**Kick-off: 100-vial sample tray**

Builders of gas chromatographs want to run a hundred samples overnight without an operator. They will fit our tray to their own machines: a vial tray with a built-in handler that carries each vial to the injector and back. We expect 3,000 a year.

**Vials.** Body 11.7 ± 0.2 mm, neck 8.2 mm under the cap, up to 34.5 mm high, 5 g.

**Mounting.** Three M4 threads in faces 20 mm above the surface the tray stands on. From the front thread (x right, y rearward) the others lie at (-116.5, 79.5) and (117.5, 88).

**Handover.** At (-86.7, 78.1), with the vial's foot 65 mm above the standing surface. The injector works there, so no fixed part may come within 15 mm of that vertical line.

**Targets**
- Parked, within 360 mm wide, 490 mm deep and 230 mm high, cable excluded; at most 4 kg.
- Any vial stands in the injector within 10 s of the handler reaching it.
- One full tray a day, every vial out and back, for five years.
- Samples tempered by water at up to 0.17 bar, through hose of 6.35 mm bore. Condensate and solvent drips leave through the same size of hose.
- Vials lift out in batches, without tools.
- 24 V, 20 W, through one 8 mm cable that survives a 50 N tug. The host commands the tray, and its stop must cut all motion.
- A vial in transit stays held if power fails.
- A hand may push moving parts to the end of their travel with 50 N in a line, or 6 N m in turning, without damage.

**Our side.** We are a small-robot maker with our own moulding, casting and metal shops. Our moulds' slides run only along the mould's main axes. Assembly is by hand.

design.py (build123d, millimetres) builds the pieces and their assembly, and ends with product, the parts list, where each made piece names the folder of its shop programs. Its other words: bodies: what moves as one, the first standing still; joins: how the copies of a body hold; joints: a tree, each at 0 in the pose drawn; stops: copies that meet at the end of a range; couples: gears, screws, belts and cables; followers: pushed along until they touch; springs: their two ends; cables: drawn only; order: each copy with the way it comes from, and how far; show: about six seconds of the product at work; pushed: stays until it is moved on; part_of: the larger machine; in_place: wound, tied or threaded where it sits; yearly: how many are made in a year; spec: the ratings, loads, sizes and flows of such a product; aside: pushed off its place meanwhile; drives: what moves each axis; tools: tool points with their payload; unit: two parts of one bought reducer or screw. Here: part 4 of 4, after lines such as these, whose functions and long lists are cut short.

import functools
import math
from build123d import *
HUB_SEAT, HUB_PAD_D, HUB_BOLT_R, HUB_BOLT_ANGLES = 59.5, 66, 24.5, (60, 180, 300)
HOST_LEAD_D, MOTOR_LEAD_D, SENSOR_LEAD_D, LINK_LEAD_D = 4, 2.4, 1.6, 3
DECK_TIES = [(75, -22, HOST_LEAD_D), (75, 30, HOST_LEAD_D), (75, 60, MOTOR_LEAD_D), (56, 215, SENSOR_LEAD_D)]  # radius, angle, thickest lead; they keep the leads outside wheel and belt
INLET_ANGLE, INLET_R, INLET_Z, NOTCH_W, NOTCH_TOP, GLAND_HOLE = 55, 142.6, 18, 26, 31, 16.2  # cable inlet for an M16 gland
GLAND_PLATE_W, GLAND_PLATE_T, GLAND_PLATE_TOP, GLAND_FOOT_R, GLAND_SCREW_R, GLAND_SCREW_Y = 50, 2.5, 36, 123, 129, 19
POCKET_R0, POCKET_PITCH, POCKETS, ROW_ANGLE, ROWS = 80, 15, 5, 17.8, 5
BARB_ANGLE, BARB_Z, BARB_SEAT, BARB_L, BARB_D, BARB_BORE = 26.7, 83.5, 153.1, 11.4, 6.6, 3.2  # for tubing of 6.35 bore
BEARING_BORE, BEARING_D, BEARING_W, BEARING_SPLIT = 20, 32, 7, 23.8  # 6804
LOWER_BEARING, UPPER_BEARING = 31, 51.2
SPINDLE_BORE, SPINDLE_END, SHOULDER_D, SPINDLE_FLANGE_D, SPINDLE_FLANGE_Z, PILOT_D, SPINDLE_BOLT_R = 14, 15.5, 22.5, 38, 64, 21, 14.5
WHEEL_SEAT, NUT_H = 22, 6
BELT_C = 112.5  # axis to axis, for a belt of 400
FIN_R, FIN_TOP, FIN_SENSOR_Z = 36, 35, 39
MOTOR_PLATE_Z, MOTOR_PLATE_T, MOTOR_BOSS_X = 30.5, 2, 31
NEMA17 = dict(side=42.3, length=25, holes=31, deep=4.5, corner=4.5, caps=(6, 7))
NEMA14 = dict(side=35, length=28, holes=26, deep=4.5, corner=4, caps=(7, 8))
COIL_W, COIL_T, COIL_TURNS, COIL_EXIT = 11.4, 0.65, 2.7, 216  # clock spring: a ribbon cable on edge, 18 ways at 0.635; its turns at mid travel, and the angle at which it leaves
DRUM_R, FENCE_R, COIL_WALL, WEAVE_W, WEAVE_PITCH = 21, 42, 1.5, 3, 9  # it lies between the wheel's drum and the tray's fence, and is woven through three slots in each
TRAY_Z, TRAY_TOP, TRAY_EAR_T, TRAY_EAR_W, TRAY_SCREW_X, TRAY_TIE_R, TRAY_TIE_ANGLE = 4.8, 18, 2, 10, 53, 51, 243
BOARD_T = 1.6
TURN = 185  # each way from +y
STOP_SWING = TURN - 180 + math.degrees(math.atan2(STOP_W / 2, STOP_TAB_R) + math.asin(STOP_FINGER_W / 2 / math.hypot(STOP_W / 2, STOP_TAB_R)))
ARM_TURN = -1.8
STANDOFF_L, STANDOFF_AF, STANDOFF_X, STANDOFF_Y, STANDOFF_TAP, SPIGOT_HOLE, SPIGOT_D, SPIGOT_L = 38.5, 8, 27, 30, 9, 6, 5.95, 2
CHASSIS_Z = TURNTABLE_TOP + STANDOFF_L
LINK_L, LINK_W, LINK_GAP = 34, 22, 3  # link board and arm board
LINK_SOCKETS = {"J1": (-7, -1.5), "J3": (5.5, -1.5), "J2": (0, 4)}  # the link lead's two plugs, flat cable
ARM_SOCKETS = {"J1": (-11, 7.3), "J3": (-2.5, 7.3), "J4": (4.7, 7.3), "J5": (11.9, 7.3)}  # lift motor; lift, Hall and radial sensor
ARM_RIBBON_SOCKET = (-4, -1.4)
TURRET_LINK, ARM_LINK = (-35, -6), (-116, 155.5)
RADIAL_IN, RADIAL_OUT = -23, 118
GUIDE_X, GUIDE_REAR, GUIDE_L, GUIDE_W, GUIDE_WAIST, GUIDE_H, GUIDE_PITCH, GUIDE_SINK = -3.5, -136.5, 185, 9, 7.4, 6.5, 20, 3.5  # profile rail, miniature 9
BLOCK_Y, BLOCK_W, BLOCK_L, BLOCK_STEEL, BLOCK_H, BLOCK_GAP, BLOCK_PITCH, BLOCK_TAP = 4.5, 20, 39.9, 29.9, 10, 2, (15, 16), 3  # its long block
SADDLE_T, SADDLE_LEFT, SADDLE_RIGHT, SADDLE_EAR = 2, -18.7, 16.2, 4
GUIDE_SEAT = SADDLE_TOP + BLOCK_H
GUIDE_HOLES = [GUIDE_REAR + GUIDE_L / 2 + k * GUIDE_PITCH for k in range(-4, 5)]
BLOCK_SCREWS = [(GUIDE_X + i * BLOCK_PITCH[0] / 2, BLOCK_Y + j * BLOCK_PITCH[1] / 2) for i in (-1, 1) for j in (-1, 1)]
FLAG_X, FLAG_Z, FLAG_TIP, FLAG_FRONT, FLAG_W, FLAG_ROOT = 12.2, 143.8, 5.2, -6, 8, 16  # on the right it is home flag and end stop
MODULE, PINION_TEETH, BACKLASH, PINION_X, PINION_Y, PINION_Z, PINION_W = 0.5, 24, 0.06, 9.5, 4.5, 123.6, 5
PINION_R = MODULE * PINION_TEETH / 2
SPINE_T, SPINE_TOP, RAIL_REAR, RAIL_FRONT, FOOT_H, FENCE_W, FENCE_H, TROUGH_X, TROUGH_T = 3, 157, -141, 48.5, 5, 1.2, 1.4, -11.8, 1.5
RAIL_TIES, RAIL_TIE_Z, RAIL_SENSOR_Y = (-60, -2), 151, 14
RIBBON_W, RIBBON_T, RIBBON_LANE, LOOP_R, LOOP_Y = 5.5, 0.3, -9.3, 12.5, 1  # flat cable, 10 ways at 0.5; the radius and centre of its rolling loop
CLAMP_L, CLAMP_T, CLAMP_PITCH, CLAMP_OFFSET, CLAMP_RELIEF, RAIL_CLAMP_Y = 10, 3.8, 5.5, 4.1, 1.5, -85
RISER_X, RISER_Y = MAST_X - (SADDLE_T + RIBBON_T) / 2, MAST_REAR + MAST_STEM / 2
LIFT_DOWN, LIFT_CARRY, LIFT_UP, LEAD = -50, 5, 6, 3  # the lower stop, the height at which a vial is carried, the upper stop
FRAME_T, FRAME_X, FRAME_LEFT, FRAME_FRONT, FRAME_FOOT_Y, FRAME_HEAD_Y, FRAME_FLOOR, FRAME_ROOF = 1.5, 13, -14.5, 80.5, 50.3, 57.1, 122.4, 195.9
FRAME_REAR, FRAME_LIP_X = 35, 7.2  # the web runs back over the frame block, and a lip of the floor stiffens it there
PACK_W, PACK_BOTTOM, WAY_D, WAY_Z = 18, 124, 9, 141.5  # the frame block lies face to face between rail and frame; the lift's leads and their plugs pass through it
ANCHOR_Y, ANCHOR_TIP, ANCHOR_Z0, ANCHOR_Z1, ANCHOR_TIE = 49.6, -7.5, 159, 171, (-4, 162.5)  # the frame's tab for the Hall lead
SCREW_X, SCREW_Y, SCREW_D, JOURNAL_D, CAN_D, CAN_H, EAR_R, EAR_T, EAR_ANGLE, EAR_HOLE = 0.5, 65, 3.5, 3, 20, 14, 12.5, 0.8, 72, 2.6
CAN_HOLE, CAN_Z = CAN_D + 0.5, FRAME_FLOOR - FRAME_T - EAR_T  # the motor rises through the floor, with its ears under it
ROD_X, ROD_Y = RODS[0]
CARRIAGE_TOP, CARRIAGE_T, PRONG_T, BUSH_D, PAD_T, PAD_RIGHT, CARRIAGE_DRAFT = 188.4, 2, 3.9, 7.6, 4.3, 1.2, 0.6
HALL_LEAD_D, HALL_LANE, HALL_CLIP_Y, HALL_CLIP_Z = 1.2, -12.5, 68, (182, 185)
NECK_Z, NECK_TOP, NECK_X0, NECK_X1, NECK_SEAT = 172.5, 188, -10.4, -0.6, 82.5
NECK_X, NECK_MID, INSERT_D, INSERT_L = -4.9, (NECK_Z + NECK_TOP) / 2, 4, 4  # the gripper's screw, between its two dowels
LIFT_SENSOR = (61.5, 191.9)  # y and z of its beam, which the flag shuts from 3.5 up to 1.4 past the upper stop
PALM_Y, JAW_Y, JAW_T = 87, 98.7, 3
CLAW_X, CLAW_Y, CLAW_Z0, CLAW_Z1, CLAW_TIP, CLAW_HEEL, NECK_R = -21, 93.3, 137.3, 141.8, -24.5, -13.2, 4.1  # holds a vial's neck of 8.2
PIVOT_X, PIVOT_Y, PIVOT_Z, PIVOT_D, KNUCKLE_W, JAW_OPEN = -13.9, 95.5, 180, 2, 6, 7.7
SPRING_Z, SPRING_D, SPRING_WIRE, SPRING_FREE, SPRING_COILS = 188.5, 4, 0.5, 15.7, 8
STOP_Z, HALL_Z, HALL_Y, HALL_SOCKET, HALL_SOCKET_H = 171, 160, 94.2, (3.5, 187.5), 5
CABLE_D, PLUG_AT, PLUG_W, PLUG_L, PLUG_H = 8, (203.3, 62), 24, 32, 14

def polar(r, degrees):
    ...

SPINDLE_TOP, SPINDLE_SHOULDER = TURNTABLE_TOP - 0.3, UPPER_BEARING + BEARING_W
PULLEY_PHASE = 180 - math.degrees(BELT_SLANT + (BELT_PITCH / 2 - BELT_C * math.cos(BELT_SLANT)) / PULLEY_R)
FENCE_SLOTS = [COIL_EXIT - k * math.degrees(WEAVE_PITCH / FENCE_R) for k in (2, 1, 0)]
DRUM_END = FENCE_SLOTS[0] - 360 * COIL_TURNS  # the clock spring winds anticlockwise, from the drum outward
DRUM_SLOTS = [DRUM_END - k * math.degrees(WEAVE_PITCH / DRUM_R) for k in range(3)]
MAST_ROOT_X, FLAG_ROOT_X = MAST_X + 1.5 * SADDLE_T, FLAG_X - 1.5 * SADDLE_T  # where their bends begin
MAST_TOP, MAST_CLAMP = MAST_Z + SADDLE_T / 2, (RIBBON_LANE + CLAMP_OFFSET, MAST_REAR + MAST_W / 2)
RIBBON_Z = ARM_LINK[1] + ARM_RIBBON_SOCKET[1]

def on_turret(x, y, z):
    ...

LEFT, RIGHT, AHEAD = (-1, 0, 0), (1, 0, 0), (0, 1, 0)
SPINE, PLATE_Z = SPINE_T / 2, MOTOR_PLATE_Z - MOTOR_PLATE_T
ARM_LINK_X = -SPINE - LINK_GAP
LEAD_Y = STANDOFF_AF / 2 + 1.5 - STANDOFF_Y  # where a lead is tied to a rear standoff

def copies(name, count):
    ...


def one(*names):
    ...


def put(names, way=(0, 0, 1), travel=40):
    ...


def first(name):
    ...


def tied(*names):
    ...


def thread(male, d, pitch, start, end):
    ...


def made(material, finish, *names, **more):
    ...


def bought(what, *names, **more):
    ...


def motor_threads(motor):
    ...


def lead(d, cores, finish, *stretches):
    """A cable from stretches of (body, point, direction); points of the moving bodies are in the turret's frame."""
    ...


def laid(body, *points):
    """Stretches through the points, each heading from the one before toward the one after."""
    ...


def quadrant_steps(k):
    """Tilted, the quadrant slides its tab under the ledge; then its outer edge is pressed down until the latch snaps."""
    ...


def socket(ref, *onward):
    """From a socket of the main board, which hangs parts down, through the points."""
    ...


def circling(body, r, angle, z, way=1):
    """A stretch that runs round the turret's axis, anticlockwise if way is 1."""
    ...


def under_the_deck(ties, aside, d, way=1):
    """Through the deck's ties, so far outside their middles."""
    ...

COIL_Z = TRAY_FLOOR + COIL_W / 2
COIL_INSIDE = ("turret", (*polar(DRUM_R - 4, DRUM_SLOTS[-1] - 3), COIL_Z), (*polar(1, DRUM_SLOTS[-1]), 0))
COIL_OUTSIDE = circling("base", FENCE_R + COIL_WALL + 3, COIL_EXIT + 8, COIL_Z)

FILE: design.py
def clock_spring():
    """From inside the drum through its slots, round the spiral, and out through the fence's slots."""
    def woven(body, middle, slots):
        through = [(body, (*polar(middle, a), COIL_Z), (*polar(way, a + way * 30), 0)) for a, way in zip(slots, (1, -1, 1))]
        beside = [circling(body, middle + side * (COIL_WALL + COIL_T + 0.4) / 2, (a + b) / 2, COIL_Z) for a, b, side in zip(slots, slots[1:], (1, -1))]
        return [through[0], beside[0], through[1], beside[1], through[2]]

    inner, outer, sweep = DRUM_R + COIL_T, FENCE_R - COIL_T, 360 * COIL_TURNS - 25
    spiral = [circling("base" if k else "turret", inner + (outer - inner) * (k / 24)**1.6, DRUM_END + 15 + sweep * k / 24, COIL_Z) for k in range(25)]
    return [COIL_INSIDE, *woven("turret", DRUM_R - COIL_WALL / 2, DRUM_SLOTS[::-1]), *spiral, *woven("base", FENCE_R + COIL_WALL / 2, FENCE_SLOTS), COIL_OUTSIDE]


def to_the_fence(aside, d):
    """Through the tray's tie, to where the ribbon is slit."""
    return [*[circling("base", TRAY_TIE_R + aside, TRAY_TIE_ANGLE + a, TRAY_TOP - TRAY_EAR_T - d / 2, -1) for a in (6, 0)], (*COIL_OUTSIDE[:2], (*polar(1, COIL_EXIT - 90), 0))]


def up_the_spindle(side):
    """From where the ribbon is slit, inside the drum."""
    start, axis = Vector(COIL_INSIDE[1]), Vector(2 * side, 0, COIL_Z)
    inward = (axis - start).normalized()
    return [("turret", tuple(start), (inward.X, inward.Y, -0.8)), ("turret", tuple(axis - inward * 9 - (0, 0, 3)), tuple(inward)),
            *[("turret", (axis.X, 0, z), UPWARD) for z in (SPINDLE_END + 3, SPINDLE_TOP - 2)]]


def up_the_standoff(side):
    return [("turret", (10 * side, -7, 78), (side, -0.8, 0)), ("turret", (20 * side, -15, 78), (side, -0.8, 0)), ("turret", (STANDOFF_X * side, LEAD_Y, 88), UPWARD)]


def along_the_arm(k):
    """From a socket of the arm board over the rail's web and through its two ties; k sets the leads side by side."""
    u, v = list(ARM_SOCKETS.values())[k]
    y, z, x, high = ARM_LINK[0] - u, ARM_LINK[1] + v, SPINE + (2.3, 0.8)[k % 2], SPINE_TOP - (1, 2.7)[k // 2]
    over = z + (0, 1.7, -1.7, 3.2)[k]
    return [("arm", (ARM_LINK_X - BOARD_T, y, z), LEFT), ("arm", (-10, y, z), LEFT), *[("arm", (-14.8, ahead, over), AHEAD) for ahead in (y + 4.8, -99.7)], ("arm", (-10, -95, over), RIGHT),
            ("arm", (-2, -94.5, over - 0.5), (1, 0.1, -0.2)), ("arm", (x + 1, -86, high), (0, 1, -0.3)), *[("arm", (x, y, high), AHEAD) for y in RAIL_TIES]]


def into_the_tower(x):
    """Under the shells' middle screw, and through the frame block."""
    return [("arm", (x, 13, 155), (0, 1, -0.3)), ("arm", (x, 26, 146), (0, 1, -0.3)), *[("arm", (x, FRAME_REAR + y, WAY_Z + 1.5), AHEAD) for y in (2, PACK_W - 2)]]


def to_the_link_board(ref, *before):
    u, v = LINK_SOCKETS[ref]
    x, y, z = TURRET_LINK[0] + u, TURRET_LINK[1] - v, CHASSIS_Z - LINK_GAP - BOARD_T
    return [*before, ("turret", (x, y - 6, z - 11), AHEAD), ("turret", (x, y, z - 5), UPWARD), ("turret", (x, y, z), UPWARD)]


def claw_at(angle, radius, aside=0, outward=0):
    """The rotation and the radial travel that set the claw on a vial, or so far beside it and out from it."""
    x = CLAW_X - aside
    y = math.sqrt(radius**2 - x**2)
    return {"rotation": round(angle - math.degrees(math.atan2(y, x)) - ARM_TURN, 2), "radial": round(y + outward - CLAW_Y, 2)}


def in_barb(side):
    return [*polar(BARB_SEAT + BARB_L - 1, side * BARB_ANGLE), BARB_Z]


DOWNWARD, UPWARD, BEHIND = (0, 0, -1), (0, 0, 1), (0, -1, 0)
ALONG, TO_RIGHT, TO_LEFT, BACK = on_turret(*AHEAD), on_turret(*RIGHT), on_turret(*LEFT), on_turret(*BEHIND)
OFF_WHITE, INLET_WAY = "#e4e3dc", (*polar(1, INLET_ANGLE), 0)
ROTATION_MOTOR, RADIAL_MOTOR = "hybrid stepper motor NEMA 17 x 25, 1 A, 0.21 N m", "hybrid stepper motor NEMA 14 x 28, 1 A, 0.12 N m"
LIFT_MOTOR = "can-stack stepper motor 20 x 14, 0.35 A, 0.012 N m, with lead screw 3.5 x 3 and brass nut 7 with flats of 5"
GUIDE, HALL = "profile rail and carriage miniature 9, long, 185 long, 2.55 kN", "linear Hall sensor 5 V 6 mA, on a short lead with a 3-way socket"
POCKET, INJECTOR = (0, POCKET_R0 + (POCKETS - 1) * POCKET_PITCH), (252, 206)  # angle and radius of a vial
BESIDE, OUTWARD, PAST = 9, 0.4, 1.5  # the claw goes down so far beside the vial and so far out from it, and swings so far past it, to seat a vial that leans away
POCKET_LIFT, INJECTOR_LIFT = -33, -49  # the claw just under the vial's cap
GLAND = "nylon cable gland M16 x 1.5 with lock nut"
RIBBON_LOW, RIBBON_HIGH, RIBBON_BOARD = MAST_TOP + RIBBON_T / 2, MAST_TOP + RIBBON_T / 2 + 2 * LOOP_R, 0.6  # the flat cable's two runs, and its height over a board
LINK_FACE, ARM_FACE, HALL_ANCHOR, HALL_DECK = CHASSIS_Z - LINK_GAP - BOARD_T, ARM_LINK_X - BOARD_T, ANCHOR_Y + (FRAME_T + HALL_LEAD_D) / 2 + 0.05, CARRIAGE_TOP + HALL_LEAD_D / 2
COVERED_GUIDE_SCREWS = [f"Guide screw-{k + 1}" for k, y in enumerate(GUIDE_HOLES) if abs(y - BLOCK_Y) < BLOCK_L / 2 + 3]
FREE_GUIDE_SCREWS = [screw for screw in copies("Guide screw", len(GUIDE_HOLES)) if screw not in COVERED_GUIDE_SCREWS]

product = {
    "name": "Gas chromatograph sample tray for 100 vials",
    "yearly": 3000,
    "part_of": "gas chromatograph",
    "pieces": {
        **made("aluminium A380", "#e2e3e2 paint", "Bracket"),
        **made("PC-ABS", f"{OFF_WHITE} plastic", "Reader clip", "Turret cover", "Left shell", "Right shell", "Gripper cap", "Ribbon clamp", "Coil tray"),
        **made("PP", f"{OFF_WHITE} plastic", "Pan"),  # solvent drips would craze PC-ABS
        **made("PP", "#7b7b85 plastic", "Quadrant", "Quadrant floor", set=True),  # the seam is melted down as the halves are joined
        **made("acetal (POM)", "white plastic", "Rack"),
        **made("acetal (POM)", "black plastic", "Rotation wheel", "Carriage"),  # coloured with carbon black, so that their home flags stop the sensors' infrared
        **made("rubber", "black rubber", "Clamp pad"),
        **made("PBT-GF30", "black plastic", "Gripper body", "Jaw"),
        **made("galvanised steel DX51D", "zinc steel", "Stop ring", "Saddle", "Lift frame"),
        **made("aluminium 5052-H32", "aluminium", "Bottom cover", "Gland plate", "Motor plate", "Turntable", "Chassis"),
        **made("aluminium 6061-T6", "aluminium", "Hub", "Wheel hub", "Inner spacer", "Outer spacer", "Standoff", "Frame block"),
        **made("aluminium 6063-T6", "aluminium", "Rail"),
        **made("free-cutting steel 11SMnPb30", "nickel", "Spindle"),
        **made("stainless steel 303", "stainless steel", "Guide rod"),
        **made("stainless steel 304", "stainless steel", "Jaw spring"),
        **made("brass C360", "brass", "Pinion"),
        **made("FR4", "green plastic", "Main board", "Link board", "Arm board"),
        **bought(ROTATION_MOTOR, "Rotation motor", material="laminated steel", finish="black paint", grams=150, threads=motor_threads(NEMA17)),
        **bought(ROTATION_MOTOR, "Rotation motor shaft", material="stainless steel 303", finish="ground steel", grams=3.8),
        **bought(RADIAL_MOTOR, "Radial motor", material="laminated steel", finish="black paint", grams=126, threads=motor_threads(NEMA14)),
        **bought(RADIAL_MOTOR, "Radial motor shaft", material="stainless steel 303", finish="ground steel", grams=3.8),
        **bought(LIFT_MOTOR, "Lift motor", material="steel", finish="zinc steel", grams=26),
        **bought(LIFT_MOTOR, "Lead screw", material="stainless steel 303", finish="stainless steel", grams=4.5),
        **bought(LIFT_MOTOR, "Lead nut", material="brass", finish="brass", grams=0.85),
        **bought(GUIDE, "Guide rail", material="bearing steel", finish="ground steel", grams=70),
        **bought(GUIDE, "Guide block", material="bearing steel", finish="ground steel", grams=26, threads=[thread(False, 3, 0.5, (x - GUIDE_X, y - BLOCK_Y, 0), (x - GUIDE_X, y - BLOCK_Y, BLOCK_TAP)) for x, y in BLOCK_SCREWS]),
        **bought("timing pulley GT2, 16 teeth, 6 mm belt, bore 5", "Motor pulley", material="aluminium 6061", finish="aluminium", grams=3.3,
                 threads=[thread(False, 3, 0.5, (2.5, 0, 3), (6.5, 0, 3)), thread(False, 3, 0.5, (0, 2.5, 3), (0, 6.5, 3))]),
        **bought("timing belt round-tooth 2 mm, 6 wide, endless, 400 long, 200 teeth", "Timing belt", material="rubber", finish="black rubber", grams=2.9, flexible=True),
        **bought("BEARING 6804", "Bearing outer ring", "Bearing inner ring"),
        **bought("wave spring washer for bearing 6201, 31.6 x 26.4 x 0.4, 50 N", "Wave washer", material="spring steel", finish="bright steel", grams=0.74, flexible=True),
        **bought("bore circlip DIN 472 32 x 1.2, groove 33.7 x 1.3", "Circlip", material="spring steel", finish="blackened spring steel", grams=2.3),
        **bought("bearing lock nut KM 4, M20 x 1", "Spindle nut", material="steel", finish="blackened steel", grams=19, threads=[thread(False, BEARING_BORE, 1, (0, 0, 0), (0, 0, NUT_H))]),
        **bought("parallel key DIN6885 A 3 x 3 x 6, steel C45", "Key", material="steel C45", finish="bright steel", grams=0.38),
        **bought(GLAND, "Cable gland", material="pa6", finish="light grey plastic", grams=6.4, threads=[thread(True, 16, 1.5, (0, 0, 0), (0, 0, -8))]),
        **bought(GLAND, "Gland nut", material="pa6", finish="light grey plastic", grams=1.3, threads=[thread(False, 16, 1.5, (0, 0, -GLAND_PLATE_T), (0, 0, -GLAND_PLATE_T - 5))]),
        **bought("8-way keyed cable plug, 4.2 pitch, with moulded hood, 24 V 5 A", "Host plug", material="PVC", finish="#8f8c84 plastic", grams=14),
        **bought("rubber sleeve 9 x 12, for a core of 6", "Buffer", material="rubber", finish="black rubber", grams=0.5),
        **bought("aluminium round spacer M3 x 12, plain, outside 6", "Buffer spacer", material="aluminium 6061", finish="aluminium", grams=0.65),
        **bought("cable tie 2.5 x 100, nylon, 80 N", "Base tie", "Deck tie", "Turret tie", "Rail tie", "Frame tie", material="pa66", finish="natural white nylon", grams=0.2, flexible=True),
        **bought("slotted optical sensor 5 V 15 mA, slot 3, with locating pip and leads", "Rotation sensor", "Radial sensor", "Lift sensor", material="PC", finish="black plastic", grams=0.6),
        **bought(HALL, "Hall sensor", material="epoxy", finish="black plastic", grams=0.1),
        **bought(HALL, "Hall socket", material="pa66", finish="natural white nylon", grams=0.1),
        **bought("round spacer M2.5 x 3, bore 2.7, outside 5, nylon", "Turret board spacer", "Arm board spacer", material="pa6", finish="natural white nylon", grams=0.05),
        **bought("flanged plain bush 12 x 14 x 9, flange 20, plastic", "Spindle bush", material="pa6", finish="dark grey plastic", grams=0.7),
        **bought("flanged plain bush 3 x 4.5 x 2, flange 7.5, plastic", "Top bush", material="pa6", finish="dark grey plastic", grams=0.05),
        **bought("MAGNET 3x2", "Magnet"),
        **bought("INSERT M3x4", "Carriage insert"),
        **bought("ISO2338 3x16", "Frame dowel"),
        **bought("ISO2338 3x8", "Saddle dowel"),
        **bought("ISO2338 3x6", "Spindle dowel"),
        **bought("ISO2338 2x12", "Pivot pin"),
        **bought("ISO2338 2x8", "Gripper dowel"),
        **bought("ISO4026 M3x3", "Pulley set screw", "Pinion set screw"),
        **bought("ISO4762 M4x30", "Leg screw", finish="stainless steel", hosted=True),
        **bought("ISO4762 M4x12", "Toe screw", finish="stainless steel", hosted=True),
        **bought("ISO4762 M3x8", "Guide screw"),
        **bought("ISO10642 M3x8", "Radial motor screw"),
        **bought("ISO7380 M3x6", "Rotation motor screw", "Frame screw"),
        **bought("ISO7380 M3x4", "Block screw"),
        **bought("ISO7045 M4x10", "Hub screw"),
        **bought("ISO7045 M4x8", "Chassis screw", "Standoff screw"),
        **bought("ISO7045 M3x16", "Buffer screw"),

        **bought("ISO7045 M3x8", "Clip screw", "Main board screw", "Motor plate screw", "Gland plate screw", "Frame block screw", "Coil tray screw"),
        **bought("ISO7045 M3x6", "Bottom cover screw", "Turntable screw", "Saddle screw", "Gripper screw"),
        **bought("ISO7045 M2.5x8", "Turret board screw", "Arm board screw"),
        **bought("ISO7045 M2.5x5", "Turret cover screw"),
        **bought("ISO7045 M2x6", "Rotation sensor screw", "Mast clamp screw", "Rail clamp screw"),
        **bought("ISO7045 M2x5", "Rod screw"),
        **bought("ISO7045 M2x4", "Rack screw", "Radial sensor screw"),
        **bought("ISO7045 M2x3", "Lift sensor screw", "Lift motor screw"),
        **bought("TAPPING 2.9x13", "Shell screw"),
        **bought("TAPPING 2.9x9.5", "Pan screw"),
        **bought("TAPPING 2.2x6.5", "Cap screw"),
    },
    "bodies": {
        "base": ["Bracket-1"],
        "rotation rotor": one("Rotation motor shaft", "Motor pulley") + copies("Pulley set screw", 2),
        "turret": one("Spindle", "Inner spacer", "Key", "Wheel hub", "Rotation wheel", "Spindle nut", "Turntable", "Chassis", "Radial motor", "Link board", "Turret cover", "Saddle", "Guide block", "Ribbon clamp", "Clamp pad")
        + [c for name in ("Bearing inner ring", "Spindle bush", "Spindle dowel", "Turret tie", "Turret board spacer", "Turret board screw", "Turret cover screw", "Saddle dowel", "Mast clamp screw") for c in copies(name, 2)]
        + [c for name in ("Turntable screw", "Standoff", "Standoff screw", "Chassis screw", "Radial motor screw", "Saddle screw", "Block screw") for c in copies(name, 4)],
        "stop ring": ["Stop ring-1"],
        "radial rotor": one("Radial motor shaft", "Pinion", "Pinion set screw"),
        "arm": one("Rail", "Guide rail", "Rack", "Radial sensor", "Radial sensor screw", "Arm board", "Lift frame", "Frame block", "Frame tie", "Lift motor", "Top bush", "Lift sensor", "Lift sensor screw", "Left shell", "Right shell")
        + [c for name in ("Buffer", "Buffer spacer", "Buffer screw", "Rail tie", "Rail clamp screw", "Arm board spacer", "Arm board screw", "Frame dowel", "Lift motor screw", "Guide rod", "Rod screw")
           for c in copies(name, 2)]
        + [c for name in ("Rack screw", "Frame block screw", "Frame screw") for c in copies(name, 4)]
        + ["Ribbon clamp-2", "Clamp pad-2"] + copies("Guide screw", len(GUIDE_HOLES)) + copies("Shell screw", 3),
        "lift rotor": ["Lead screw-1"],
        "gripper": one("Carriage", "Lead nut", "Carriage insert", "Gripper body", "Gripper screw", "Hall sensor", "Hall socket", "Pivot pin", "Jaw spring", "Gripper cap", "Cap screw") + copies("Gripper dowel", 2),
        "jaw": one("Jaw", "Magnet"),
    },
    # The spindle nut, the set screws and all screws in metal on turret and arm go in with medium threadlocker, which is not listed
    "joins": [
        *[[f"Quadrant floor-{k}", f"Quadrant-{k}", "weld"] for k in range(1, 5)],
        *[[f"Quadrant-{k}", "Pan-1", "snap"] for k in range(1, 5)],
        ["Circlip-1", "Hub-1", "snap"],
        ["Rotation wheel-1", "Wheel hub-1", "overmould"],
        *[[pressed, "Spindle-1", "press"] for pressed in copies("Spindle bush", 2) + copies("Spindle dowel", 2)],
        *[[dowel, "Saddle-1", "press"] for dowel in copies("Saddle dowel", 2)],
        *[[dowel, "Frame block-1", "press"] for dowel in copies("Frame dowel", 2)],
        *[[f"Clamp pad-{k}", f"Ribbon clamp-{k}", "glue"] for k in (1, 2)],
        ["Top bush-1", "Lift frame-1", "press"],
        *[[f"Buffer-{k}", f"Buffer spacer-{k}", "press"] for k in (1, 2)],  # the rubber is stretched on by half a millimetre
        *[[tie, "Bracket-1", "tie"] for tie in copies("Deck tie", len(DECK_TIES))],
        ["Base tie-1", "Coil tray-1", "tie"], ["Turret tie-1", "Standoff-1", "tie"], ["Turret tie-2", "Standoff-3", "tie"],
        ["Rail tie-1", "Rail-1", "tie"], ["Rail tie-2", "Rail-1", "tie"], ["Frame tie-1", "Lift frame-1", "tie"],
        ["Carriage insert-1", "Carriage-1", "press"],  # pressed in hot, so that the acetal fills its knurl
        *[[pin, "Gripper body-1", "press"] for pin in ["Pivot pin-1"] + copies("Gripper dowel", 2)],
        ["Magnet-1", "Jaw-1", "glue"],
        ["Hall sensor-1", "Gripper body-1", "glue"], ["Hall socket-1", "Gripper body-1", "glue"],
    ],
    "joints": [
        {"name": "rotation", "type": "hinge", "on": "base", "moves": "turret", "at": [0, 0, UPPER_BEARING], "axis": [0, 0, 1], "range": [-TURN - ARM_TURN, TURN - ARM_TURN]},
        {"name": "stop ring", "type": "hinge", "on": "base", "moves": "stop ring", "at": [0, 0, HUB_SEAT], "axis": [0, 0, 1], "range": [-STOP_SWING, STOP_SWING]},
        {"name": "radial", "type": "slide", "on": "turret", "moves": "arm", "at": on_turret(GUIDE_X, BLOCK_Y, GUIDE_SEAT - GUIDE_H / 2), "axis": ALONG, "range": [RADIAL_IN, RADIAL_OUT]},
        {"name": "lift", "type": "slide", "on": "arm", "moves": "gripper", "at": on_turret(ROD_X, ROD_Y, NECK_Z), "axis": [0, 0, 1], "range": [LIFT_DOWN, LIFT_UP]},
        {"name": "claw", "type": "hinge", "on": "gripper", "moves": "jaw", "at": on_turret(PIVOT_X, PIVOT_Y, PIVOT_Z), "axis": TO_RIGHT, "range": [0, JAW_OPEN]},
        {"name": "rotation rotor", "type": "hinge", "on": "base", "moves": "rotation rotor", "at": [0, BELT_C, MOTOR_PLATE_Z], "axis": [0, 0, 1]},
        {"name": "radial rotor", "type": "hinge", "on": "turret", "moves": "radial rotor", "at": on_turret(PINION_X, PINION_Y, CHASSIS_Z), "axis": [0, 0, 1]},
        {"name": "lift rotor", "type": "hinge", "on": "arm", "moves": "lift rotor", "at": on_turret(SCREW_X, SCREW_Y, CAN_Z + CAN_H / 2), "axis": [0, 0, 1]},
    ],
    "stops": [
        *[{"joint": "stop ring", "at": side * STOP_SWING, "between": ["Stop ring-1", "Bracket-1"]} for side in (-1, 1)],
        {"joint": "radial", "at": RADIAL_IN, "between": ["Buffer-1", "Saddle-1"]},
        {"joint": "radial", "at": RADIAL_OUT, "between": ["Buffer-2", "Saddle-1"]},
        {"joint": "lift", "at": LIFT_DOWN, "between": ["Carriage-1", "Lift frame-1"]},
        {"joint": "lift", "at": LIFT_UP, "between": ["Carriage-1", "Lift frame-1"]},
        {"joint": "claw", "at": 0, "between": ["Jaw-1", "Gripper body-1"]},
        {"joint": "claw", "at": JAW_OPEN, "between": ["Jaw-1", "Gripper cap-1"]},
    ],
    "couples": [
        {"follows": "rotation rotor", "drive": "rotation", "between": ["Motor pulley-1", "Rotation wheel-1"], "belt": "Timing belt-1"},
        {"follows": "radial rotor", "drive": "radial", "ratio": -math.degrees(1 / PINION_R), "between": ["Pinion-1", "Rack-1"]},
        {"follows": "lift rotor", "drive": "lift", "ratio": -360 / LEAD, "between": ["Lead screw-1", "Lead nut-1"], "unit": True},
    ],
    "followers": [{"joint": "stop ring", "between": ["Stop ring-1", "Turntable-1"], "pushed": True}],
    "springs": [{"copy": "Jaw spring-1", "from": ["gripper", on_turret(PIVOT_X, PALM_Y, SPRING_Z)], "to": ["jaw", on_turret(PIVOT_X, JAW_Y, SPRING_Z)]}],
    "drives": [
        {"joint": "rotation", "by": one("Rotation motor", "Rotation motor shaft"), "rated": 0.9, "peak": 1.75, "speed": 90},
        {"joint": "radial", "by": one("Radial motor", "Radial motor shaft"), "rated": 9, "peak": 18, "speed": 120},
        {"joint": "lift", "by": one("Lift motor", "Lead screw"), "rated": 5, "peak": 10, "speed": 45},
    ],
    "tools": [{"on": "Gripper body-1", "at": on_turret(CLAW_X, CLAW_Y, CLAW_Z1 - 1.5), "payload_kg": 0.005}],
    # Supply: 24 V, 2 A from the chromatograph, through the host cable to J1 and a 2 A fuse; 5 V, 0.5 A from the main board's step-down regulator.
    # Rotation motor, 1 A: driver U4, J2. Radial motor, 1 A: driver U5, J3, a lead up the spindle.
    # Lift motor, 0.35 A: driver U6, J4, link lead, link board, flat cable, arm board. The radial, lift and Hall sensors share that way, each with a socket of its own.
    # These two leads are one high-flex ribbon cable of 18 ways, two for each of the radial motor's cores, slit and sleeved at both ends. Its flat middle, 495 long, is a clock spring under the wheel:
    # The link lead ends above in two small plugs, which pass the spindle's bushes, as the radial motor's does.
    # The Hall lead hangs in a loop, 60 long, from the frame's tab to the carriage's clip, left of the lift motor; from there it lies in open grooves, and plugs in under the gripper's cap.
    # The flat cable is clamped on the saddle's mast and on the rail's web, and rolls between the rail's ledge and the shell's roof, half as far as the arm goes.
    # Its two folds, of which one lies free under the mast clamp's relief, and its twist are left off
    # Rotation sensor: J5. The tray has no stop button; the host's run line enables the three drivers, so its stop key or a pulled plug cuts them.
    "cables": [
        lead(CABLE_D, 8, "#8f8c84 rubber", *laid("base", (*polar(INLET_R - 9, INLET_ANGLE), INLET_Z), (*polar(INLET_R + 10, INLET_ANGLE), INLET_Z), (*polar(INLET_R + 24, INLET_ANGLE), INLET_Z), (*polar(INLET_R + 40, INLET_ANGLE), INLET_Z))[:3],
             ("base", (124, 147, 12), RIGHT), ("base", (150, 116, 5), (0.2, -1, 0)),
             *laid("base", (155, 90, 4), (160, 60, 4), (169, -3, 4), (176, -36, 4), (182, -88, 4), (191, -136, 4), (205, -166, 4), (227, -190, 4), (255, -205, 4), (290, -206, 4), (315, -228, 4), (292, -254, 4), (255, -232, 4),
                   (221, -218, 4), (197, -207, 4), (177, -186, 4), (164, -158, 4), (161, -125, 4), (164, -90, 8), (174, -50, 13), (186, -16, 11), (198, 16, 7), (203, 46, 7))[1:],
             ("base", (*PLUG_AT, PLUG_H / 2), AHEAD)),
        lead(HOST_LEAD_D, 8, "grey rubber", *socket("J1"), ("base", (50, -56, 20), (1, 0.65, 0)), ("base", (62, -47, 32), (0.2, 0.3, 1)), *under_the_deck(DECK_TIES[:2], 1.2, HOST_LEAD_D),
             ("base", (58, 66, 33), (0, 1, -0.7)), *[("base", (*polar(INLET_R - r, INLET_ANGLE), INLET_Z), INLET_WAY) for r in (25, 9)]),
        lead(MOTOR_LEAD_D, 4, "black rubber", *socket("J2"), ("base", (26, -58, 25), (1, 0.5, 0)), ("base", (47, -50, 38), (1, 0.6, 0.7)), *under_the_deck(DECK_TIES[:3], -2, MOTOR_LEAD_D),
             ("base", (11, 75, 47), (-1, 0.4, 0.3)), ("base", (0, BELT_C - NEMA17["side"] / 2 - 2, MOTOR_PLATE_Z + NEMA17["length"] - 4), AHEAD)),
        lead(SENSOR_LEAD_D, 3, "black rubber", *socket("J5"), ("base", (-41, -56, 27), AHEAD), ("base", (-41, -44, 39), (0, 1, 0.9)), *under_the_deck(DECK_TIES[3:], 0, SENSOR_LEAD_D, -1),
             ("base", (-46, -19, 41), (0.5, 1, -0.3)), ("base", (-FIN_R - 3.5, -2.5, FIN_SENSOR_Z - 1.5), AHEAD)),
        lead(MOTOR_LEAD_D, 8, "black rubber", *socket("J3"), ("base", (-3, -54, 19), (-0.7, 0.7, -0.8)), *to_the_fence(-1.5, MOTOR_LEAD_D)),
        lead(LINK_LEAD_D, 10, "grey rubber", *socket("J4"), ("base", (-12, -57, 21), (0.1, 1, -1)), *to_the_fence(1.2, LINK_LEAD_D)),
        lead(COIL_T, 18, "grey plastic", *clock_spring()),
        lead(MOTOR_LEAD_D, 8, "black rubber", *up_the_spindle(1), *up_the_standoff(1),
             ("turret", (21, -26, 98), (-1, -0.4, 0)), ("turret", (11, -27, 92), (-0.3, 0, -1)), ("turret", (PINION_X, PINION_Y - NEMA14["side"] / 2 - 2, CHASSIS_Z - 23), AHEAD)),
        lead(LINK_LEAD_D, 10, "grey rubber", *up_the_spindle(-1), *up_the_standoff(-1), ("turret", (-STANDOFF_X, LEAD_Y, 91), UPWARD)),
        *[lead(1.6, ways, "grey rubber", *to_the_link_board(ref, ("turret", (-STANDOFF_X + side, LEAD_Y, 91), UPWARD), ("turret", (-STANDOFF_X + 5 * side - 4, LEAD_Y + 5, 97), (side - 1, 2, 0))))
          for ref, ways, side in (("J1", 4, -0.7), ("J3", 6, 0.7))],
        lead(RIBBON_T, 10, "white plastic", ("turret", (TURRET_LINK[0], TURRET_LINK[1] - LINK_SOCKETS["J2"][1], LINK_FACE - RIBBON_BOARD), BEHIND), ("turret", (TURRET_LINK[0], RISER_Y + 2, LINK_FACE - RIBBON_BOARD), BEHIND),
             ("turret", (TURRET_LINK[0] + 2, RISER_Y, LINK_FACE - RIBBON_BOARD), RIGHT), ("turret", (RISER_X - 3, RISER_Y, LINK_FACE - RIBBON_BOARD), RIGHT), ("turret", (RISER_X, RISER_Y, CHASSIS_Z - 2), UPWARD),
             ("turret", (RISER_X - 0.1, RISER_Y, MAST_TOP - 2 * SADDLE_T), UPWARD), ("turret", (MAST_ROOT_X, RISER_Y, RIBBON_LOW), RIGHT), ("turret", (RIBBON_LANE, RISER_Y + 1.2, RIBBON_LOW), AHEAD),
             ("turret", (RIBBON_LANE, LOOP_Y, RIBBON_LOW), AHEAD), ("arm", (RIBBON_LANE, LOOP_Y + LOOP_R, RIBBON_LOW + LOOP_R), UPWARD), ("arm", (RIBBON_LANE, LOOP_Y, RIBBON_HIGH), BEHIND),
             ("arm", (RIBBON_LANE, -62, RIBBON_HIGH), BEHIND), *[("arm", (-SPINE - RIBBON_T / 2, RAIL_CLAMP_Y + k * CLAMP_L / 2, RIBBON_Z), BEHIND) for k in (1, -1)],
             *[("arm", (ARM_FACE - RIBBON_BOARD, ARM_LINK[0] + y, RIBBON_Z), BEHIND) for y in (LINK_L / 2 + 0.5, -ARM_RIBBON_SOCKET[0])]),
        lead(1.5, 4, "black rubber", *along_the_arm(0), *into_the_tower(9.2), ("arm", (11, 56, 137), DOWNWARD), ("arm", tuple(Vector(SCREW_X, SCREW_Y, CAN_Z + 8) + polar(CAN_D / 2, -45)), (-0.7, 0.7, -0.4))),
        lead(1.2, 3, "grey rubber", *along_the_arm(1), *into_the_tower(7.2), ("arm", (8.5, 56.5, 149), (0.1, 0.1, 1)), ("arm", (FRAME_X - 1.5, LIFT_SENSOR[0] - 3, LIFT_SENSOR[1] - 2.5), UPWARD)),
        lead(HALL_LEAD_D, 3, "grey rubber", *along_the_arm(2), *into_the_tower(5.4), ("arm", (5.4, 55.5, 148), UPWARD), ("arm", (5.4, 54, 162), (0, -0.2, 1)),
             ("arm", (0, HALL_ANCHOR, ANCHOR_Z1 - 1.5), LEFT), ("arm", (ANCHOR_TIP - 0.5, HALL_ANCHOR, ANCHOR_Z1 - 1.5), LEFT),
             ("arm", (HALL_LANE, HALL_ANCHOR, ANCHOR_Z1 - 6), DOWNWARD), *[("gripper", (HALL_LANE, HALL_CLIP_Y, z), UPWARD) for z in (HALL_CLIP_Z[0] - 5, HALL_CLIP_Z[1])],
             ("gripper", ((HALL_LANE + NECK_X) / 2, HALL_CLIP_Y, HALL_DECK), RIGHT), ("gripper", (NECK_X, HALL_CLIP_Y + 3.8, HALL_DECK), AHEAD), ("gripper", (NECK_X, PALM_Y + 7, HALL_DECK), AHEAD),
             ("gripper", ((NECK_X + HALL_SOCKET[0]) / 2, PALM_Y + 11.3, HALL_DECK - 1), (1, 0, -0.3)), ("gripper", (HALL_SOCKET[0], PALM_Y + 7, HALL_SOCKET[1]), BEHIND),
             ("gripper", (HALL_SOCKET[0], PALM_Y + HALL_SOCKET_H - 3, HALL_SOCKET[1]), BEHIND)),
        lead(1, 3, "grey rubber", *laid("gripper", (HALL_SOCKET[0], PALM_Y + 1, HALL_SOCKET[1] - 1.75), (2.5, 89, 179), (-4, 92.5, 174), (-11, 94.8, 168), (PIVOT_X + 1, HALL_Y + 0.8, HALL_Z + 1.5))),
        lead(1.2, 3, "grey rubber", *along_the_arm(3), ("arm", (3.5, 6, 150), (0.1, 0.1, -1)), ("arm", (3.5, RAIL_SENSOR_Y - 2.5, FLAG_Z + 2.5), AHEAD)),
    ],
    "order": [
        first("Bracket-1"),
        {"group": "hub", "steps": [
            first("Hub-1"), put(one("Bearing outer ring", "Bearing inner ring")), put(one("Inner spacer", "Outer spacer")), put(["Bearing outer ring-2", "Bearing inner ring-2"]), put("Wave washer-1"), put("Circlip-1"),
            put("Stop ring-1", DOWNWARD, 50)]},
        put("@hub"), put(copies("Hub screw", 3)),
        {"group": "spindle", "steps": [first("Spindle-1"), put(copies("Spindle dowel", 2) + ["Spindle bush-1"])]},
        put("@spindle", travel=60), put("Rotation sensor-1", DOWNWARD), put("Rotation sensor screw-1", DOWNWARD),
        {"put": ["Key-1"], "path": [on_turret(2.2, 0, 0), [0, 0, -40]]},
        {"group": "wheel", "steps": [first("Wheel hub-1"), put("Rotation wheel-1")]},
        put("@wheel", DOWNWARD), put("Spindle nut-1", DOWNWARD), put("Spindle bush-2", DOWNWARD),
        {"group": "rotation drive", "steps": [
            first("Motor plate-1"), put(one("Rotation motor", "Rotation motor shaft")), put(copies("Rotation motor screw", 4), DOWNWARD), put("Motor pulley-1", DOWNWARD),
            *[put(f"Pulley set screw-{k + 1}", (*polar(1, PULLEY_PHASE + 90 * k), 0), 10) for k in range(2)]]},
        put("@rotation drive", DOWNWARD, 60), put(copies("Motor plate screw", 2), DOWNWARD),
        {"put": ["Timing belt-1"], "in_place": "wound"},  # the endless belt is slipped over both wheels with the motor slid in
        put("Main board-1", DOWNWARD, 50), put(copies("Main board screw", 4), DOWNWARD, 55),
        {"group": "turntable", "steps": [first("Turntable-1"), put(copies("Standoff", 4)), put(copies("Standoff screw", 4), DOWNWARD)]},
        put("@turntable", travel=50), put(copies("Turntable screw", 4), travel=50),
        {"group": "chassis", "steps": [
            first("Chassis-1"), put(one("Radial motor", "Radial motor shaft"), DOWNWARD), put(copies("Radial motor screw", 4)),
            put(copies("Turret board spacer", 2), DOWNWARD), put("Link board-1", DOWNWARD), put(copies("Turret board screw", 2), DOWNWARD)]},
        put("@chassis"), put(copies("Chassis screw", 4)),
        tied(*copies("Turret tie", 2)),  # the two leads are first drawn up through the spindle and plugged in
        put("Coil tray-1", DOWNWARD), put(copies("Coil tray screw", 2), DOWNWARD),  # with the rotation at mid travel, the ribbon is woven into the drum, coiled, and woven into the fence
        {"group": "inlet", "steps": [first("Gland plate-1"), put("Cable gland-1", INLET_WAY), put("Gland nut-1", [-c for c in INLET_WAY], 25)]},
        put("@inlet", DOWNWARD), put(copies("Gland plate screw", 2), DOWNWARD), put("Host plug-1"),
        tied("Base tie-1", *copies("Deck tie", len(DECK_TIES))),
        put("Pan-1", travel=100), put(copies("Pan screw", 4), DOWNWARD, 60), put("Bottom cover-1", DOWNWARD), put(copies("Bottom cover screw", 4), DOWNWARD),
        put("Turret cover-1"), put(copies("Turret cover screw", 2)),
        *[step for k in range(4) for step in quadrant_steps(k)],
        {"group": "carriage", "steps": [first("Carriage-1"), put("Carriage insert-1", ALONG)]},
        {"group": "tower", "steps": [
            first("Lift frame-1"), put("Lift sensor-1", TO_LEFT), put("Lift sensor screw-1", TO_LEFT),
            put(one("Lift motor", "Lead screw", "Lead nut"), DOWNWARD, 90), put("Top bush-1"), put(copies("Lift motor screw", 2), DOWNWARD),
            put("@carriage", TO_LEFT), put(copies("Guide rod", 2), travel=80), put(copies("Rod screw", 2), DOWNWARD)]},
        {"group": "saddle", "steps": [first("Saddle-1"), put(copies("Saddle dowel", 2), DOWNWARD)]},
        {"group": "frame block", "steps": [first("Frame block-1"), put(copies("Frame dowel", 2), TO_RIGHT)]},
        {"group": "arm", "steps": [
            first("Rail-1"), put(one("Guide rail", "Guide block"), DOWNWARD), put(FREE_GUIDE_SCREWS, DOWNWARD),
            {**put(COVERED_GUIDE_SCREWS, DOWNWARD), "aside": {"Guide block-1": on_turret(0, -60, 0)}},
            put("Rack-1", TO_RIGHT), put(copies("Rack screw", 4) + ["Radial sensor-1"], TO_RIGHT), put("Radial sensor screw-1", TO_RIGHT),
            put(copies("Arm board spacer", 2), TO_LEFT), put("Arm board-1", TO_LEFT), put(copies("Arm board screw", 2), TO_LEFT),
            put("@frame block", TO_RIGHT), put(copies("Frame block screw", 4), TO_LEFT), put("@tower", TO_RIGHT), put(copies("Frame screw", 4), TO_RIGHT),
            {"put": ["@saddle"], "path": [on_turret(0, -140, 0), [0, 0, -40]]}, put(copies("Block screw", 4), DOWNWARD)]},
        put("@arm", travel=60), put(copies("Saddle screw", 4), travel=60), put("Pinion-1"), put("Pinion set screw-1", TO_RIGHT, 15),
        put(copies("Buffer spacer", 2), TO_RIGHT), put(copies("Buffer screw", 2), TO_RIGHT), put(copies("Buffer", 2), TO_RIGHT),
        {"group": "mast clamp", "steps": [first("Ribbon clamp-1"), put("Clamp pad-1", DOWNWARD)]},
        {"group": "rail clamp", "steps": [first("Ribbon clamp-2"), put("Clamp pad-2", TO_RIGHT)]},
        put("@mast clamp"), put(copies("Mast clamp screw", 2)), put("@rail clamp", TO_LEFT), put(copies("Rail clamp screw", 2), TO_LEFT),
        tied(*copies("Rail tie", 2), "Frame tie-1"),  # the arm's leads are first plugged in, and the Hall lead's free plug is laid out through the lift's slot
        put("Left shell-1", travel=90), {"put": ["Right shell-1"], "path": [on_turret(0.7, 0, 0), [0, 0, 90]]}, put(copies("Shell screw", 3), TO_RIGHT),
        {"group": "jaw", "steps": [first("Jaw-1"), put("Magnet-1", BACK)]},
        {"group": "gripper", "steps": [
            first("Gripper body-1"), put(copies("Gripper dowel", 2), BACK), put(one("Hall sensor", "Hall socket"), ALONG), put("Jaw spring-1", ALONG), put("@jaw", ALONG), put("Pivot pin-1", TO_LEFT)]},
        put("@gripper", ALONG), put("Gripper screw-1", ALONG), put("Gripper cap-1", ALONG), put("Cap screw-1", ALONG),
        put("Reader clip-1"), put("Clip screw-1"), put(copies("Leg screw", 2) + ["Toe screw-1"]),
    ],
    "show": [
        {"move": {**claw_at(*POCKET, BESIDE, OUTWARD), "lift": LIFT_CARRY}, "seconds": 1.2},
        {"move": {"lift": POCKET_LIFT}, "seconds": 0.9},
        {"move": {**claw_at(*POCKET, 2), "claw": 2.3}, "seconds": 0.2},
        {"move": {**claw_at(*POCKET, -PAST), "claw": 0.9}, "seconds": 0.15},
        {"move": claw_at(*POCKET), "seconds": 0.1},
        {"move": {"lift": LIFT_CARRY}, "seconds": 0.9},
        {"move": claw_at(*INJECTOR), "seconds": 2.9},
        {"move": {"lift": INJECTOR_LIFT}, "seconds": 1.2},
        {"move": {**claw_at(*INJECTOR, 2), "claw": 2.3}, "seconds": 0.1},
        {"move": {**claw_at(*INJECTOR, BESIDE), "claw": 0}, "seconds": 0.2},
        {"move": {"lift": 0}, "seconds": 1.1},
        {"move": {"rotation": 0, "radial": 0}, "seconds": 1.8},
    ],
    "spec": {
        "grams": 3000, "volts": 24, "watts": 20,
        "flows": [{"of": "water", "bar": 0.17, "in": in_barb(-1), "out": in_barb(1), "bore": 3}],
        "loads": [{"in": "Quadrant floor-1", "bar": 0.17}, {"joint": "radial", "newtons": 50}, {"joint": "stop ring", "newton_metres": 6}],  # the tempering liquid; a hand against the stops
    },
}
